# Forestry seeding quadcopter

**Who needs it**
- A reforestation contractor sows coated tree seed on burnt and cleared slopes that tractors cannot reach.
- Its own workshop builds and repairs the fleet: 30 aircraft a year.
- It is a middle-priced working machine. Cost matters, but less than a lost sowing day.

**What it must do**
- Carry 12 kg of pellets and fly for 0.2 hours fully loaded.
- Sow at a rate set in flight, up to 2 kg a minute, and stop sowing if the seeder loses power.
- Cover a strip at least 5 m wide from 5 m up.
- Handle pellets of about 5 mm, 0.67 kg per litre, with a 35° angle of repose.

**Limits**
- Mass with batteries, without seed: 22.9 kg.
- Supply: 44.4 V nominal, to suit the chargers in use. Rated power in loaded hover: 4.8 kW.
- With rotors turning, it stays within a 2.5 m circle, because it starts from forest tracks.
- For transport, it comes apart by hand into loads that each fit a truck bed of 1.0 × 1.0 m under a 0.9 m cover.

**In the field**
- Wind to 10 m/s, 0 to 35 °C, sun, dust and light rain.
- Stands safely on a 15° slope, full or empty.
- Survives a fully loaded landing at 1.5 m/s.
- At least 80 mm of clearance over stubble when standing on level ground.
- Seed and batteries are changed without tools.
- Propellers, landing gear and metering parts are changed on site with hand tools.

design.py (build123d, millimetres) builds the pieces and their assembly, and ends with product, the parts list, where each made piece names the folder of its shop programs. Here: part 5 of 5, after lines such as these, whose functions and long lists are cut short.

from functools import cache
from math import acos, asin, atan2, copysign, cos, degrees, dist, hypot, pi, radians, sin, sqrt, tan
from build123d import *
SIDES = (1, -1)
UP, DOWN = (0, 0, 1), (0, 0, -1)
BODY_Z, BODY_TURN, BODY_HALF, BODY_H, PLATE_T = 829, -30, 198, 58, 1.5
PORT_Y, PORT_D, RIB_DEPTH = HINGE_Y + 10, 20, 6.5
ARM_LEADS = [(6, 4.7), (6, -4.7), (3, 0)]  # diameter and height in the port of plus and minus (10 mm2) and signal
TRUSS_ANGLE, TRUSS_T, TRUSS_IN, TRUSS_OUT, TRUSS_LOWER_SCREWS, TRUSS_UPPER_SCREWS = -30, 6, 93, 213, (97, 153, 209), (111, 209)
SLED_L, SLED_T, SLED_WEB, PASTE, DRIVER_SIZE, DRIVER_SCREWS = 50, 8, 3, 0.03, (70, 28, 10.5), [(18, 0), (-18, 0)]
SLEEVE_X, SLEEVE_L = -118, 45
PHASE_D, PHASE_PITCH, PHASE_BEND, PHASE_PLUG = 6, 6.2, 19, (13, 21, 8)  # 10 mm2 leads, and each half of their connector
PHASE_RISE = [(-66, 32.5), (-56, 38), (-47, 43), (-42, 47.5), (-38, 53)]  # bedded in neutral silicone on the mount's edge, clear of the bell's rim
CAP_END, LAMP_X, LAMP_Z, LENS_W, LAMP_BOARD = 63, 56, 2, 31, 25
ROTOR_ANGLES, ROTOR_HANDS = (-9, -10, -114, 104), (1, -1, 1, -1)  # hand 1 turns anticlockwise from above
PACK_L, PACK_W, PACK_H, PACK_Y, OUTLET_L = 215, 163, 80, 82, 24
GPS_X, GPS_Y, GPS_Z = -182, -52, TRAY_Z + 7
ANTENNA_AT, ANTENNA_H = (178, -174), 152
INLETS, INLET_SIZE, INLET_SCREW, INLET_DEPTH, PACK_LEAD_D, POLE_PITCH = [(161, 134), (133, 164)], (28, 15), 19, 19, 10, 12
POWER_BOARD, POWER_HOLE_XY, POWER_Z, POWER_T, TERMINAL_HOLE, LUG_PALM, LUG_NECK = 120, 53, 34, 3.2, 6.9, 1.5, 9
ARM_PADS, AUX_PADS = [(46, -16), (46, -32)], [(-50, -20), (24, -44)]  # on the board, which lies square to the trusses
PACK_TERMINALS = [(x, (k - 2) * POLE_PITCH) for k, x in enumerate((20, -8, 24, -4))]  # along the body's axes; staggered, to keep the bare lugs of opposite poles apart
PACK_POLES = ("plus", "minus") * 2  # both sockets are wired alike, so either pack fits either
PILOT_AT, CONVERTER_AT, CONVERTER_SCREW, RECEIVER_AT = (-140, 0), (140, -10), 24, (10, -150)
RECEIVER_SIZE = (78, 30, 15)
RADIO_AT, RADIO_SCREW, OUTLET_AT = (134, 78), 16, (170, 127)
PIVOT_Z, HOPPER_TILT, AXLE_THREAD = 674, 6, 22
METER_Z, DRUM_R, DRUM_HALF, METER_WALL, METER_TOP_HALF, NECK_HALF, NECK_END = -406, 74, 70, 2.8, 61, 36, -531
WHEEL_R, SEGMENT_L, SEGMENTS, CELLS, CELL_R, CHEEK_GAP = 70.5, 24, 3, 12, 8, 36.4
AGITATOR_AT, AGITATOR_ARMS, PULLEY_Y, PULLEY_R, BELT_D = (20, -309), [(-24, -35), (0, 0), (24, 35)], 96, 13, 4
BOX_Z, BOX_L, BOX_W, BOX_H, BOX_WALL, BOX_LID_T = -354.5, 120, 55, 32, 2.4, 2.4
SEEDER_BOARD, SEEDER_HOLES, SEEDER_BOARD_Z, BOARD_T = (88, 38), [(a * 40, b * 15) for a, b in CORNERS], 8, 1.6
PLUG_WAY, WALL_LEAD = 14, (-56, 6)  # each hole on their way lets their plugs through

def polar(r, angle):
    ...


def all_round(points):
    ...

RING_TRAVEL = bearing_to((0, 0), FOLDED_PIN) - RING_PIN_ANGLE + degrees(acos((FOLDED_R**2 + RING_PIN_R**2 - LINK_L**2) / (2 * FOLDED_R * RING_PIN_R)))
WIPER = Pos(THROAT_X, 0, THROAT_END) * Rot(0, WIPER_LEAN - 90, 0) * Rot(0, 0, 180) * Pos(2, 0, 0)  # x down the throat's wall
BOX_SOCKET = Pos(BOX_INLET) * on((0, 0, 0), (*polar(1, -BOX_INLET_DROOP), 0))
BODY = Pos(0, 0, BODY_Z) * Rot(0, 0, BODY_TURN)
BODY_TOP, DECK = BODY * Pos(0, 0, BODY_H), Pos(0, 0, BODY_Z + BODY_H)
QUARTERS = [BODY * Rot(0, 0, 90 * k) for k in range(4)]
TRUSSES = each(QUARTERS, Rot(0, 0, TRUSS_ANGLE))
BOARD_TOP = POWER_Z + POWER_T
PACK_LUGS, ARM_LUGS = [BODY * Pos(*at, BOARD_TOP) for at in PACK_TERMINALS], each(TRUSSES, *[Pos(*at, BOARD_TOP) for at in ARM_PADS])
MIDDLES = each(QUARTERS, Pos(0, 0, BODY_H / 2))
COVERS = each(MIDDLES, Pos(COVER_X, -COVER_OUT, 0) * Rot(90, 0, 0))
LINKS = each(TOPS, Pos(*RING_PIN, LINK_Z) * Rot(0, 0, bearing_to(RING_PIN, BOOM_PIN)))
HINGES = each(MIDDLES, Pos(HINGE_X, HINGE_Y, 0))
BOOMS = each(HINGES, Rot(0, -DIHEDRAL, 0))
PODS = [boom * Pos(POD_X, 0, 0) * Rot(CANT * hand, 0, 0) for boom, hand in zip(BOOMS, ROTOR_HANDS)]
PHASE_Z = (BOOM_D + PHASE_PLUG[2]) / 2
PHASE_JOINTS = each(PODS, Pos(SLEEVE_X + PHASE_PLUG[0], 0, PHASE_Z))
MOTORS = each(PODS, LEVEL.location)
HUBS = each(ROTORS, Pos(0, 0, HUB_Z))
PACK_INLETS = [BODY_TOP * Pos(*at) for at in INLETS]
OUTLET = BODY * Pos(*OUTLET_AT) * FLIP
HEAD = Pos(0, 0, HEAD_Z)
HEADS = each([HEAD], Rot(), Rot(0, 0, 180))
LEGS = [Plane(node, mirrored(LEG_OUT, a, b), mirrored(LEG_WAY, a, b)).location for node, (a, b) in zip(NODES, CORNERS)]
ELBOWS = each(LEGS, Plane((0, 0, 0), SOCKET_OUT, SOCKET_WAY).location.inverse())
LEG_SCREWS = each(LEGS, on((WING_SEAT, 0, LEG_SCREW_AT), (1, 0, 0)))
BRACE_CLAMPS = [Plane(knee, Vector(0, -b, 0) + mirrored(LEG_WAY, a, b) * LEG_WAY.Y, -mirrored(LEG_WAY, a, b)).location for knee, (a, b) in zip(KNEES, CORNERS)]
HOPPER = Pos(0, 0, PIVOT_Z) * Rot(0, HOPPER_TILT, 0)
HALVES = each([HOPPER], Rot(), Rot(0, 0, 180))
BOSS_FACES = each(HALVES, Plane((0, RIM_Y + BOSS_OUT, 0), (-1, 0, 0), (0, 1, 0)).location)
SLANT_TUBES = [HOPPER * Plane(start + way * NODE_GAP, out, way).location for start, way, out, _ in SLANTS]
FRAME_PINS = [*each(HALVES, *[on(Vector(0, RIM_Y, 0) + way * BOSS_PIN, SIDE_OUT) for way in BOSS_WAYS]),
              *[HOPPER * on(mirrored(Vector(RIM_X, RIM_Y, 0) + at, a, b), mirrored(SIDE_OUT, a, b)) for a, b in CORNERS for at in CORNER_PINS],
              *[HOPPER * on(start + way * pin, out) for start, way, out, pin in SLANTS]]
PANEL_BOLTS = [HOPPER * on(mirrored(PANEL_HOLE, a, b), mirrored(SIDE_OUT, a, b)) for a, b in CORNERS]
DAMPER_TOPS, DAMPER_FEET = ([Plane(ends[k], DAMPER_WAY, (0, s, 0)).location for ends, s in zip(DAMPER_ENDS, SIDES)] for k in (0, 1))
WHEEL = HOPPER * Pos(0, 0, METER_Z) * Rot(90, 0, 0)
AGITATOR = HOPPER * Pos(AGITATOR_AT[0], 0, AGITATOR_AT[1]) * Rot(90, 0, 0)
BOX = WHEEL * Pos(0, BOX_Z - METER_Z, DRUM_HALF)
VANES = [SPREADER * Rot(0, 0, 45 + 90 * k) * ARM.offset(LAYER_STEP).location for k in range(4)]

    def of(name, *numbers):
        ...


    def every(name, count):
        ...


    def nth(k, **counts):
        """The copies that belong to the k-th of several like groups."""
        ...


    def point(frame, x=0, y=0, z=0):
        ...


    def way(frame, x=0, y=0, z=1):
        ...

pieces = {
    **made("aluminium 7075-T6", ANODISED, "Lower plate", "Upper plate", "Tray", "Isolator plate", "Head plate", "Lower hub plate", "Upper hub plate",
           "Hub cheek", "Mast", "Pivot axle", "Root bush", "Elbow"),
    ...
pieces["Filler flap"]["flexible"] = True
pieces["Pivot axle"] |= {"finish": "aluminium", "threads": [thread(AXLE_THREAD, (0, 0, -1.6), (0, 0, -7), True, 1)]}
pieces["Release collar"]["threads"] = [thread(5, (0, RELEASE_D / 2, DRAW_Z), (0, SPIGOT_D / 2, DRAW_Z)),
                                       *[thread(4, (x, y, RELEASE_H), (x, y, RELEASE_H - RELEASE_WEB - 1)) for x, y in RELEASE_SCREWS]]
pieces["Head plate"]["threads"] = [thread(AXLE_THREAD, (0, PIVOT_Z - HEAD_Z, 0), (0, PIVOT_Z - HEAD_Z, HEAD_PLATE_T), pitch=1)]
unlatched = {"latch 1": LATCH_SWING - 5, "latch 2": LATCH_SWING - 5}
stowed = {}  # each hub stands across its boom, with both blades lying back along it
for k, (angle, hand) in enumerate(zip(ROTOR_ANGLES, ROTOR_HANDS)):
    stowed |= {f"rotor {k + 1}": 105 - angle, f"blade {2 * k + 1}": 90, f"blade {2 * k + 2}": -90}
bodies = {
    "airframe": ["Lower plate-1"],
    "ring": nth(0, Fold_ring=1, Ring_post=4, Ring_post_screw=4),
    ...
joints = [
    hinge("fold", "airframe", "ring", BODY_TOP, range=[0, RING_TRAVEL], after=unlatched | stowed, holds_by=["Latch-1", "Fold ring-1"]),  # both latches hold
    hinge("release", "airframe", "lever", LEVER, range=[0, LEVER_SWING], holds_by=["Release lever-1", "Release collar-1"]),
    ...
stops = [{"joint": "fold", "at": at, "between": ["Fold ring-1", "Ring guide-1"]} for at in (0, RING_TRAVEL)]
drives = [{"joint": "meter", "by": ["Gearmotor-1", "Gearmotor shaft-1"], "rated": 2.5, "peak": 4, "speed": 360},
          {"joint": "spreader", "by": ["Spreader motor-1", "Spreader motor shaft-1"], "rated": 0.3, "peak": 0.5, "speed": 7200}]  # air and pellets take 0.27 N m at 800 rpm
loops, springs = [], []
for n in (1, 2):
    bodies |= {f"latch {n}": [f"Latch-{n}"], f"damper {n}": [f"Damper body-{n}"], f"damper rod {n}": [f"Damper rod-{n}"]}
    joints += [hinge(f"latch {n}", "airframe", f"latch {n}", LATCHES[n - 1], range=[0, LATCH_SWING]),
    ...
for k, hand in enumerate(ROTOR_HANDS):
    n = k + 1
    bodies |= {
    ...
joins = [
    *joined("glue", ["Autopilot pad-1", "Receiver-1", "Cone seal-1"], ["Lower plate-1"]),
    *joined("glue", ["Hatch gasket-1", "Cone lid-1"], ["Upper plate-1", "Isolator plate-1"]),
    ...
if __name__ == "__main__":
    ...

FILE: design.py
    # Rails and what hangs on them
    #   44.4 V (50.4 V charged), 106 A in loaded hover and 340 A at full thrust: two packs in parallel, through 200 A plugs and 25 mm2 leads,
    #     to the power board. Every heavy lead is bolted to it by a ring lug, under the hatch.
    #     Each motor controller (100 A, 130 A peak) has two 10 mm2 silicone leads from that board, and three more through a plug to its stator.
    #   24 V, 4 A: the fused converter, through the payload socket and the seeder cable, to the seeder board.
    #     The gearmotor (0.9 A; its Hall pulses come back in the same lead) and the spreader motor (1.7 A) each have a plug there.
    #   5 V, 3 A: the autopilot's carrier, for air unit, radio and satellite receiver, each on a cable of its own.
    #     The air unit feeds the camera, and sends its video to the pilot by the rod antenna.
    #   5 V, 0.1 A: each motor controller, for its lamp board.
    #   The autopilot commands the controllers by CAN, and the seeder by one pulse line through the converter's lead.
    #   There is no stop button: the transmitter's kill switch stops all six drives, and the pack plugs isolate them.
    #   As on all multirotors, the lift circuit has no fuse: one that blew would bring the aircraft down.

    def cable(d, colour, *runs):
        """Each run is a body, a frame on it, and points in that frame; the cable passes smoothly through them."""
        marks = [(body, Vector(point(frame, *p))) for body, frame, *points in runs for p in points]
        steps = [(b[1] - a[1]).normalized() for a, b in zip(marks, marks[1:])]
        ways = [steps[0], *[(a + b).normalized() for a, b in zip(steps, steps[1:])], steps[-1]]
        return {"d": d, "finish": f"{colour} rubber", "through": [[body, list(at), list(along)] for (body, at), along in zip(marks, ways)]}

    def window(k, r, z):
        """A point in a window of the k-th truss, along the body's axes."""
        return (*polar(r, TRUSS_ANGLE + 90 * k), z)

    def from_lug(lug, d):
        return "airframe", lug, (LUG_NECK + 10, 0, d / 2 + 0.3), (LUG_NECK + 26, 0, d / 2 + 0.5)

    power_runs = [[(132, -38, 36), (180, -68, 34)], [(128, -52, 28), (178, -74, 24)]]  # beside a truss
    signal_runs = [[(-124, -47, 30), (-112, -90, 42), window(3, 145, 40), (10, -124, 32), (90, -152, 29)],
                   [(-124, 47, 30), (-122, 58, 33), window(2, 138, 38), (-60, 132, 36), window(1, 146, 32), (130, 116, 29)],
                   [(-146, 47, 30), window(2, 156, 32), (-122, 120, 29)],
                   [(-138, -47, 30), (-138, -90, 29)]]
    cables = []
    for k, quarter in enumerate(QUARTERS):
        arm = f"boom {k + 1}"
        for j, ((d, z), colour) in enumerate(zip(ARM_LEADS, ("red", "black", "grey"))):
            side, end = (1, -1, 0)[j], -DRIVER_SIZE[0] / 2
            start = [from_lug(ARM_LUGS[2 * k + j], d), ("airframe", TRUSSES[k], *power_runs[j])] if side else [("airframe", BODY, *signal_runs[k])]
            in_pod = [(-160, 15 * side, 2), (-80, 15 * side, 5), (end - 12, 11 * side, 11), (end, 11 * side, 11)]
            # At the hinge they bend on 18 mm, and what that leaves over slides into the boom
            cables.append(cable(d, colour, *start, ("airframe", quarter, (148, PORT_Y + 6, BODY_H / 2 + z), *[(x, PORT_Y, BODY_H / 2 + z) for x in (172, 184, 193, 196)]),
                                (arm, HINGES[k], (26, 6, z + 2)), (arm, BOOMS[k], (60, 4 + 3 * side, z), (200, 12 * side, -8)),
                                (arm, PODS[k], *(in_pod if side else [(-160, 13, -8), (-80, 14, -6), (end - 22, 4, 13), (end, 0, 12.5)]))))
        for y in (-PHASE_PITCH, 0, PHASE_PITCH):
            turn_back = [(SLEEVE_X + x, y, PHASE_Z - PHASE_BEND + z) for x, z in (polar(PHASE_BEND, angle) for angle in (270, 225, 180, 135, 90))]
            cables.append(cable(PHASE_D, "black", (arm, PODS[k], (-DRIVER_SIZE[0] / 2, y, 7), (-46, y, 5), (-80, y, -8), *turn_back)))
            cables.append(cable(PHASE_D, "black", (arm, PHASE_JOINTS[k], (PHASE_PLUG[0], y, 0), (PHASE_PLUG[0] + 8, y, 2)),
                                (arm, MOTORS[k], *[(x, y, z) for x, z in PHASE_RISE])))
        for y, colour in ((-2.1, "red"), (2.1, "black")):
            cables.append(cable(1.6, colour, (arm, PODS[k], (DRIVER_SIZE[0] / 2, y, 6), (42, y, 2), (49, y, LAMP_Z - 6), (LAMP_X, y, LAMP_Z - 7))))
    for k, (inlet, s) in enumerate(zip(PACK_INLETS, SIDES)):
        for j, pole in enumerate(SIDES, 2 * k):
            x, y, _ = point(inlet, POLE_PITCH / 2 * pole)
            start = -s * PACK_Y + 35 - 6 * pole
            cables.append(cable(PACK_LEAD_D, "black", ("airframe", DECK, (PACK_L / 2, start, 88 + 10 * k), (150, start, 90 + 6 * k),
                                                       (x - 10, (start + 3 * y) / 4, 78 + 8 * k + 10 * pole), (x, y, 45), (x, y, 18))))
            x, y, z = INLETS[k][0] + POLE_PITCH / 2 * pole, PACK_TERMINALS[j][1], BODY_H - INLET_DEPTH + 5.5
            cables.append(cable(PACK_LEAD_D, "red" if PACK_POLES[j] == "plus" else "black", from_lug(PACK_LUGS[j], PACK_LEAD_D),
                                ("airframe", BODY, (86, y, z), (0.7 * x + 23, 0.7 * y + 20, z), (x, 68, z), (x, INLETS[k][1] - INLET_SIZE[1] / 2, z))))
    receiver_ends = [(RECEIVER_AT[0] + s * RECEIVER_SIZE[0] / 2, RECEIVER_AT[1] + y, 9) for s, y in ((-1, 6), (-1, -6), (1, 0))]
    cables += [
        cable(4, "black", ("airframe", TRUSSES[0], (*AUX_PADS[0], BOARD_TOP), (-62, -26, 46)), ("airframe", BODY, (-100, 0, 32), (-118, 0, 24))),
        cable(4, "black", ("airframe", TRUSSES[0], (*AUX_PADS[1], BOARD_TOP), (30, -60, 46), (60, -80, 22), (110, -44, 12)),
              ("airframe", BODY, window(0, 122, 12), (122, -40.5, 8))),
        cable(4, "black", ("airframe", BODY, (160, 20.5, 8), (170, 70, 12), (175, 108, 20), (*OUTLET_AT, 15), (*OUTLET_AT, 8))),
        cable(2.5, "grey", ("airframe", BODY, (-156, 47, 12), window(2, 180, 10), (-60, 166, 10), window(1, 180, 10), (150, 134, 17), (OUTLET_AT[0] - 3, OUTLET_AT[1], 8))),
        cable(4, "grey", ("airframe", BODY, (-128, -47, 12), (-108, -82, 10), window(3, 130, 10), receiver_ends[0])),
        cable(2, "black", ("airframe", BODY, receiver_ends[2], (100, -172, 20), (150, -180, 42), (172, -175, 43), (*ANTENNA_AT, BODY_H - 8))),
        cable(3, "grey", ("airframe", BODY, (-135, 47, 20), window(2, 152, 20), (-50, 142, 18), window(1, 150, 22), (120, 90, 16), (*RADIO_AT, 7), (*RADIO_AT, 0))),
        cable(3, "black", ("airframe", DECK, (-221, 0, 46), (-210, 0, 34), (-200, 0, 24), (-195, 0, 10), (-195, 0, 3), (-195, 0, -4), (-195, 0, -10)),
              ("airframe", BODY, (-150, -112, 42), window(3, 170, 40), (-50, -156, 14), receiver_ends[1])),
        cable(3, "black", ("airframe", DECK, (-194, -28, GPS_Z), (-195, -24, 24), (-195, -24, 3), (-195, -24, -4), (-195, -24, -10)), ("airframe", BODY, (-154, -84, 24), (-152, -47, 22))),
        cable(6, "black", ("airframe", OUTLET, (0, 0, 41), (0, 0, 46)), ("airframe", HEAD, (176, -36, 22), (134, -130, -6)),
              ("hopper", HOPPER, (140, -174, 26), (138, -198, 2), (126, -196, -28), (104, -176, -90), (118, -150, -170), (104, -126, -240), (140, -104, -310), (142, -92, -360), (122, -90, -382)),
              ("hopper", BOX * BOX_SOCKET, (0, 0, 36), (0, 0, 26))),
        *[cable(1.4, colour, ("hopper", BOX * BOX_SOCKET, (*pin, -9), (*pin, -16)), ("hopper", BOX, (42, 2 + y, 20), (35, y, SEEDER_BOARD_Z + BOARD_T)))
          for colour, pin, y in zip(("red", "black", "white", "blue"), all_round([(2, 0)]), (3.75, 1.25, -1.25, -3.75))],
        cable(4, "black", ("hopper", BOX, (0, -6, SEEDER_BOARD_Z + BOARD_T), (0, -16, 21), (0, -23, 22), (0, -30.5, 22))),
        cable(4, "black", ("hopper", BOX, (-22, -6, SEEDER_BOARD_Z + BOARD_T), (-31, -16, 21), (-32, -23, 22), (-32, -31, 22), (-32, -36, 22), (-40, -56, 22), (-53, -54, 15), *[(WALL_LEAD[0], WALL_LEAD[1] + METER_Z - BOX_Z, z) for z in (5, 1, -4, -7)]),
              ("hopper", HOPPER, (-46, -54, -420), (-16, -48, -456), (0, -43, -475), (0, -38.5, -484.5), (0, -33, -496), (0, -26, -505), (0, -16, -507))),
    ]

    # Order of assembly

    def put(names, frame=Pos(), towards=UP, travel=60, **more):
        return {"put": [names] if isinstance(names, str) else names, "from": way(frame, *towards), "travel": travel, **more}

    def fit(name, frames, count=1, towards=UP, travel=40):
        """One step for each frame's share of a piece's copies."""
        return [put(nth(k, **{name: count}), frame, towards, travel) for k, frame in enumerate(frames)]

    def group(name, first, *steps):
        return {"group": name, "steps": [{"put": first if isinstance(first, list) else [first]}, *steps]}

    X, Y, BACK_X, BACK_Y = (1, 0, 0), (0, 1, 0), (-1, 0, 0), (0, -1, 0)

    def build_boom(k):
        n, pod, motor, boom = k + 1, PODS[k], MOTORS[k], BOOMS[k]
        return [
            group(f"bell {n}", f"Motor bell-{n}", put(f"Magnet ring-{n}", motor, DOWN), put(f"Rotor shaft-{n}", motor), put(f"Wave spring-{n}", motor, DOWN)),
            group(f"motor {n}", f"Motor base-{n}", put(nth(2 * k, Rotor_bearing_outer=1, Rotor_bearing_inner=1), motor, DOWN),
                  put(nth(2 * k + 1, Rotor_bearing_outer=1, Rotor_bearing_inner=1), motor), put(f"Stator-{n}", motor), put(f"@bell {n}", motor),
                  put(f"Shaft ring-{n}", motor, DOWN), put(f"Mast-{n}", motor), put(nth(k, Mast_screw=4), motor, travel=80)),
            group(f"lamp {n}", f"Pod cap-{n}", put(f"Lamp board-{n}", pod, X), put(nth(k, Lamp_screw=2), pod, X), put(f"Lens-{n}", pod, X)),
            group(f"link {n}", f"Link rod-{n}", put(f"Link eye-{2 * n - 1}", LINKS[k], BACK_X), put(f"Link eye-{2 * n}", LINKS[k], X)),
            group(f"boom {n}", f"Boom root-{n}", put(f"Hinge bush-{2 * n - 1}"), put(f"Hinge bush-{2 * n}", towards=DOWN), put(f"Boom-{n}", boom, X, 120),
                  put(f"Cant dowel-{n}", boom), put(f"Link collar-{n}", boom, X, 420), put(f"Collar screw-{n}", boom), put(f"Controller sled-{n}", pod, Y),
                  put(f"Motor controller-{n}", boom, X, 120), put(nth(k, Controller_screw=2), pod, DOWN), put(f"Phase socket-{n}", pod),
                  put(f"Motor mount-{n}", boom, X, 120), put(f"Pod screw-{2 * n - 1}", pod, Y), put(f"Pod screw-{2 * n}", pod, BACK_Y),
                  put(nth(k, Clamp_screw=3), pod, BACK_Y), put(f"Lead guide-{n}", pod), put(f"@lamp {n}", boom, X), put(nth(k, Pod_cap_screw=2), boom, X),
                  put(f"@motor {n}", motor), put(nth(k, Base_screw=4), motor, travel=80), put(f"Phase plug-{n}", pod, X, 12), {"put": [f"Sleeve-{n}"], "in_place": "wound"}),
        ]

    def build_propeller(k):
        """It is built and balanced on the bench, and one sliding pin holds it on the mast."""
        n, hub, steps = k + 1, HUBS[k], []
        for m, inside in ((2 * n - 1, BACK_Y), (2 * n, Y)):
            blade, bush = bodies[f"blade {m}"]
            steps += [group(f"cheek {m}", f"Hub cheek-{m}", put(f"Teeter bush-{m}", hub, inside)), put(f"@cheek {m}", hub), put(f"Root washer-{2 * m}", hub),
                      group(f"blade {m}", bush, put(blade, hub)), put(f"@blade {m}", hub), put(f"Root washer-{2 * m - 1}", hub)]
        return [group(f"propeller {n}", f"Lower hub plate-{n}", *steps, put(f"Upper hub plate-{n}", hub), put(nth(k, Hub_screw=4), hub),
                      put(nth(k, Root_bolt=2), hub), put(nth(k, Root_nut=2), hub, DOWN, 15)),
                put(f"@propeller {n}", hub), group(f"pin {n}", f"Teeter pin-{n}", put(f"Teeter washer-{2 * n}", hub, Y)), put(f"@pin {n}", hub, BACK_Y),
                put(f"Teeter washer-{2 * n - 1}", hub, Y), put(f"Teeter nut-{n}", hub, Y),
                put(f"Teeter bumper-{n}", hub), put(f"Hub cap-{n}", hub), put(f"Hub cap screw-{n}", hub)]

    def build_rim(k):
        n, half = k + 1, HALVES[k]
        return group(f"rim {n}", f"Pivot boss-{n}", put(nth(k, Pivot_bearing_outer=1, Pivot_bearing_inner=1), half, Y), put(f"Boss cover-{n}", half, Y),
                     put(nth(k, Boss_screw=3), half, Y), put(f"Rim tube-{2 * n - 1}", half, X), put(f"Rim tube-{2 * n}", half, BACK_X),
                     put(f"Damper lug-{n}", HOPPER, X, 300), put(f"Hopper corner-{n}", half, X, 80), put(f"Mirrored hopper corner-{n}", half, BACK_X, 80))

    def build_legs(a, b, brace):
        """Both legs slide up through the clamps of their brace into the elbows."""
        return [group(brace, f"{brace}-1", put(f"Brace clamp-{a}", towards=Y), put(f"Brace clamp-{b}", towards=BACK_Y)),
                put(f"@{brace}", towards=DOWN, travel=100),
                *[group(f"leg {n}", f"Leg-{n}", put(f"Leg liner-{n}", LEGS[n - 1], DOWN, 320)) for n in (a, b)], *[put(f"@leg {n}", LEGS[n - 1], travel=500) for n in (a, b)]]

    order = [
        {"put": ["Lower plate-1"]},
        *[put(every(name, 4)) for name in ("Hinge block", "Corner wall", "Board pillar", "Side cover")], put(["Cone seal-1", *of("Isolator", 1, 3, 5, 7)]),
        group("mount", "Mount cone-1", put("Release collar-1", towards=DOWN), put(every("Release screw", 3), travel=80), put("Isolator plate-1"),
              put(every("Cone screw", 8)), put("Cone lid-1")),
        put("@mount", travel=140), put(of("Isolator", 2, 4, 6, 8)), put(every("Isolator post", 4)), put(every("Body truss", 4)),
        put(nth(0, Lower_screw=32, Pillar_screw=4, Isolator_bolt=4), towards=DOWN), *fit("Side cover screw", COVERS, 2, travel=20),
        group("lever", "Release lever-1", put("Eye bolt-1", towards=Y), put("Lever pin-1")),
        put("@lever", towards=BACK_Y), put("Eye bolt nut-1", towards=Y),
        group("board", "Power board-1", put(every("Terminal nut", 12), towards=DOWN)),
        put("@board"), put(every("Power board screw", 4)), put(nth(0, Autopilot_pad=1, Receiver=1, Converter=1)), put("Autopilot-1"),
        put(nth(0, Converter_screw=2, Radio=1, Payload_socket=1), towards=DOWN), put(nth(0, Radio_screw=2, Socket_nut=1)),
        *[step for k in range(4) for step in (*build_boom(k), put(f"@boom {k + 1}", HINGES[k], X))],
        put(every("Hinge pin", 4), towards=DOWN, travel=80), put(every("Hinge washer", 4), towards=DOWN), put(of("Hinge screw", 2, 4, 6, 8), towards=DOWN),
        *fit("Hinge grommet", MIDDLES, 1, BACK_X, 15), put(every("Arm lug", 8)), put(every("Terminal screw", 12)[4:]),
        group("deck", "Upper plate-1", put(nth(0, Hatch_gasket=1, Deck_grommet=2, Guide_washer=4, Latch_post=2, Stop_screw=2, Pack_socket=2, Antenna=1)),
              put(nth(0, Trestle=2, Camera_bracket=1)), put("Fold ring-1", travel=180),
              put(every("Ring guide", 4)), put(every("Guide screw", 4)), *[put(every(name, 2)) for name in ("Latch", "Latch spring", "Spring arbor", "Latch screw")],
              put(nth(0, Deck_nut=8, Trestle_screw=4, Pack_socket_screw=4, Antenna_nut=1, Bracket_screw=2), towards=DOWN),
              put("Camera-1", towards=BACK_X), put("Camera screw-1", towards=Y), put("Camera screw-2", towards=BACK_Y)),
        put("@deck", travel=200), put(every("Upper screw", 28) + of("Hinge screw", 1, 3, 5, 7), travel=25),
        {"put": every("Pack lug", 4), "path": [[0, 0, 24], [0, 12, 0], [0, 0, 200]]}, put(every("Terminal screw", 4)),
        {"put": ["Hatch-1"], "path": [[0, 0, 15.3], [0, 400, 0]]}, put(every("Hatch screw", 4), travel=20),
        *fit("Port cover", COVERS, 2, travel=20), *fit("Port screw", COVERS, 4, travel=20),
        put(nth(0, Ring_post=4, Boom_post=4)), *[put(f"@link {n}") for n in (1, 2, 3, 4)], put(nth(0, Ring_post_screw=4, Boom_post_screw=4)),
        group("outrigger", "GPS bracket-1", put(nth(0, GPS_insert=2, GPS_receiver=1))),
        group("tray", "Tray-1", put(nth(0, Tray_girder=2, Tray_bar=2, Pack_pad=4)), put(nth(0, Girder_screw=6, Bar_screw=8), towards=DOWN),
              put("@outrigger", towards=DOWN), put(every("GPS screw", 2)),
              put(of("Strap stud", 1, 2), towards=Y), put(of("Strap stud", 3, 4), towards=BACK_Y),
              *[put(f"{name}-1", towards=Y) for name in ("Buckle", "Webbing washer", "Webbing screw")]),
        put("@tray", travel=160), put(every("Tray screw", 4)),

        group("head", "Spine tube-1", put("Spigot-1", towards=Y, travel=220), put("Spigot dowel-1", towards=X), put("Release dowel-1"),
              *fit("Spine flange", HEADS, 1, Y), *fit("Flange dowel", HEADS, 1, X), *fit("Head plate", HEADS, 1, Y), *fit("Tee", HEADS, 1, Y),
              *fit("Tee screw", HEADS, 4, Y, 70), *fit("Cross tube", HEADS, 1, X, 200), *fit("Saddle", ELBOWS, 1, X, 60), *fit("Elbow", ELBOWS, 1, X, 60),
              *fit("Elbow dowel", ELBOWS, 1, Y), *fit("Leg collar", LEGS, travel=50),
              *fit("Saddle screw", HEADS, 4, Y, 70), put(every("Buffer", 4), towards=DOWN), *fit("Friction washer", HEADS, 1, Y)),
        group("drive", ["Gearmotor-1", "Gearmotor shaft-1"], put("Gearmotor plate-1", WHEEL, DOWN), put(every("Gearmotor screw", 4), WHEEL),
              put("Coupling-1", WHEEL, DOWN), put("Meter shaft-1", WHEEL, DOWN), put(every("Coupling screw", 2), WHEEL, Y)),
        group("wall", "Bearing wall-1", put(nth(0, Meter_bearing_outer=1, Meter_bearing_inner=1), WHEEL)),
        group("back", "Back cover-1", put(nth(1, Meter_bearing_outer=1, Meter_bearing_inner=1), WHEEL, DOWN)),
        group("spinner", ["Spreader motor-1", "Spreader motor shaft-1"], put("Spreader plate-1", HOPPER, DOWN), put(every("Spreader motor screw", 2), HOPPER, DOWN)),
        group("meter", "Meter housing-1", put(every("Meter insert", 4), HOPPER), put(of("Meter insert", 5, 6), WHEEL, DOWN), put("Wiper-1", HOPPER),
              put("Wiper strip-1", HOPPER), put(every("Wiper screw", 2), HOPPER * WIPER), put("@drive", WHEEL, travel=200), put(every("Gearmotor plate screw", 2), WHEEL, DOWN, 190),
              put("@wall", WHEEL, DOWN, 170), put(every("Wall screw", 3), WHEEL, DOWN, 170), *fit("Wheel segment", [WHEEL] * SEGMENTS, 1, DOWN, 160),
              put("@back", WHEEL, DOWN, 90), put(every("Thumb screw", 2), WHEEL, DOWN), put("@spinner", HOPPER, DOWN), put(every("Spreader plate screw", 2), HOPPER, DOWN),
              put("Wall grommet-1", BOX, travel=12), put("Control box-1", BOX), put(every("Box grommet", 2), BOX, Y, 12), put(every("Box screw", 2), BOX),
              put("Box socket-1", BOX * BOX_SOCKET), put("Seeder board-1", BOX),
              put(every("Seeder board screw", 4), BOX), put("Box cover-1", BOX), put(every("Box cover screw", 4), BOX)),
        group("spreader", "Spreader disc-1", *fit("Vane", VANES), *fit("Vane screw", VANES, 2, DOWN)),
        build_rim(0), build_rim(1),
        group("seeder", "@rim 1", put(every("End tube", 2), towards=BACK_Y), put("@rim 2", towards=BACK_Y), put("Strut-1", SLANT_TUBES[4]), put("Throat-1", SLANT_TUBES[4], travel=80),
              put("Strut-2", SLANT_TUBES[5], travel=340), *fit("Corner tube", SLANT_TUBES[:4], travel=480), *fit("Frame screw", FRAME_PINS),
              put("Agitator bush-1", AGITATOR, DOWN, 170), put("Agitator shaft-1", AGITATOR, DOWN, 170), put("Agitator bush-2", AGITATOR, DOWN),
              put("Retaining ring-1", HOPPER, travel=35), *fit("Agitator arm", [AGITATOR * Rot(0, 0, angle) for _, angle in AGITATOR_ARMS], 1, Y, 60),
              put("@meter", HOPPER, DOWN), put(every("Meter screw", 4), HOPPER), put(every("Pulley", 2), WHEEL, DOWN), put(every("Pulley screw", 2), HOPPER, travel=15),
              {"put": ["Belt-1"], "in_place": "threaded"}, put("@spreader", HOPPER, DOWN), put("Disc screw-1", HOPPER, DOWN),
              *fit("Panel batten", SLANT_TUBES[4:], 1, BACK_X, 20),
              group("bin", "Side panel-1", put(every("End panel", 2), towards=BACK_Y), put("Side panel-2", towards=BACK_Y)), put("@bin", HOPPER, travel=330),
              *fit("Panel screw", PANEL_BOLTS, travel=50),
              *fit("Panel washer", PANEL_BOLTS, 1, DOWN), *fit("Panel nut", PANEL_BOLTS, 1, DOWN),
              group("cover", "Hopper cover-1", put("Flap catch-1", HOPPER), put("Filler flap-1", HOPPER),
                    put("Flap washer-1", HOPPER), put("Flap screw-1", HOPPER), put("Flap nut-1", HOPPER, DOWN)),
              put("Seed pellets-1", HOPPER, travel=330), put("@cover", HOPPER), put(nth(0, Cover_screw=8, Cover_rivet=12), HOPPER), put("@head", travel=120), *fit("Pivot axle", BOSS_FACES),
              *[put(nth(k, Damper_body=1, Damper_rod=1), top, DOWN, 30) for k, top in enumerate(DAMPER_TOPS)],
              *fit("Damper sleeve", DAMPER_FEET + DAMPER_TOPS, 1, DOWN), *fit("Damper top screw", DAMPER_TOPS, 1, DOWN), *fit("Damper foot screw", DAMPER_FEET, 1, DOWN),
              *build_legs(1, 4, "Upper brace"), *build_legs(2, 3, "Lower brace"), *fit("Wing screw", LEG_SCREWS),
              *fit("Brace screw", BRACE_CLAMPS, 1, Y), *fit("Brace nut", BRACE_CLAMPS, 1, BACK_Y), *fit("Foot", LEGS, travel=70)),
        put("@seeder", towards=DOWN), put("Lock screw-1", towards=Y), *fit("Seeder plug", [OUTLET, BOX * BOX_SOCKET], travel=20),
        *[step for k in range(4) for step in build_propeller(k)],
        put(every("Battery pack", 2), travel=130), {"put": every("Strap", 2) + ["Webbing strap-1"], "in_place": "tied"},
        *[put(f"{name}-2", towards=BACK_Y) for name in ("Webbing washer", "Webbing screw")], put(every("Pack plug", 2)),
    ]

    def flying(turns):
        return {f"rotor {k + 1}": hand * 360 * turns for k, hand in enumerate(ROTOR_HANDS)}

    product = {
        "name": "Forestry seeding quadcopter",
        "yearly": 30,
        "pieces": pieces,
        "bodies": bodies,
        "joins": joins,
        "joints": joints,
        "stops": stops,
        "loops": loops,
        "springs": springs,
        "bends": [["Filler flap-1", "Flap catch-1"]],
        "couples": [{"follows": "agitator", "drive": "meter", "between": ["Pulley-2", "Pulley-1"], "belt": "Belt-1"}],
        "drives": drives,
        "tools": [{"on": "Throat-1", "at": point(HOPPER, z=-150), "payload_kg": 12}],
        "balances": True,  # it flies; on its feet it stands to 21 degrees
        "cables": cables,
        "order": order,
        "carries": [{"on": ["Throat-1"], "newtons": 118}],
        "spec": {"grams": 22900, "volts": 44.4, "watts": 4800, "run_hours": 0.2,
                 "loads": [{"on": "Mast-1", "newtons": 200, "way": way(HUBS[0]), "at": point(HUBS[0])}, {"joint": "meter", "newton_metres": 2.5}]},
        "show": [
            {"light": True, "seconds": 0.3},
            {"move": flying(2) | {"swing": -HOPPER_TILT}, "seconds": 1},
            {"move": flying(6) | {"swing": -16, "meter": 180, "spreader": -1080}, "seconds": 1.5, "steady": True},
            {"move": flying(10) | {"swing": 5, "meter": 360, "spreader": -2160}, "seconds": 1.5, "steady": True},
            {"move": {name: at + flying(11).get(name, 0) for name, at in (stowed | unlatched).items()} | {"swing": -HOPPER_TILT}, "seconds": 1.2},
            {"move": {"fold": RING_TRAVEL}, "seconds": 1.5},
        ],
    }
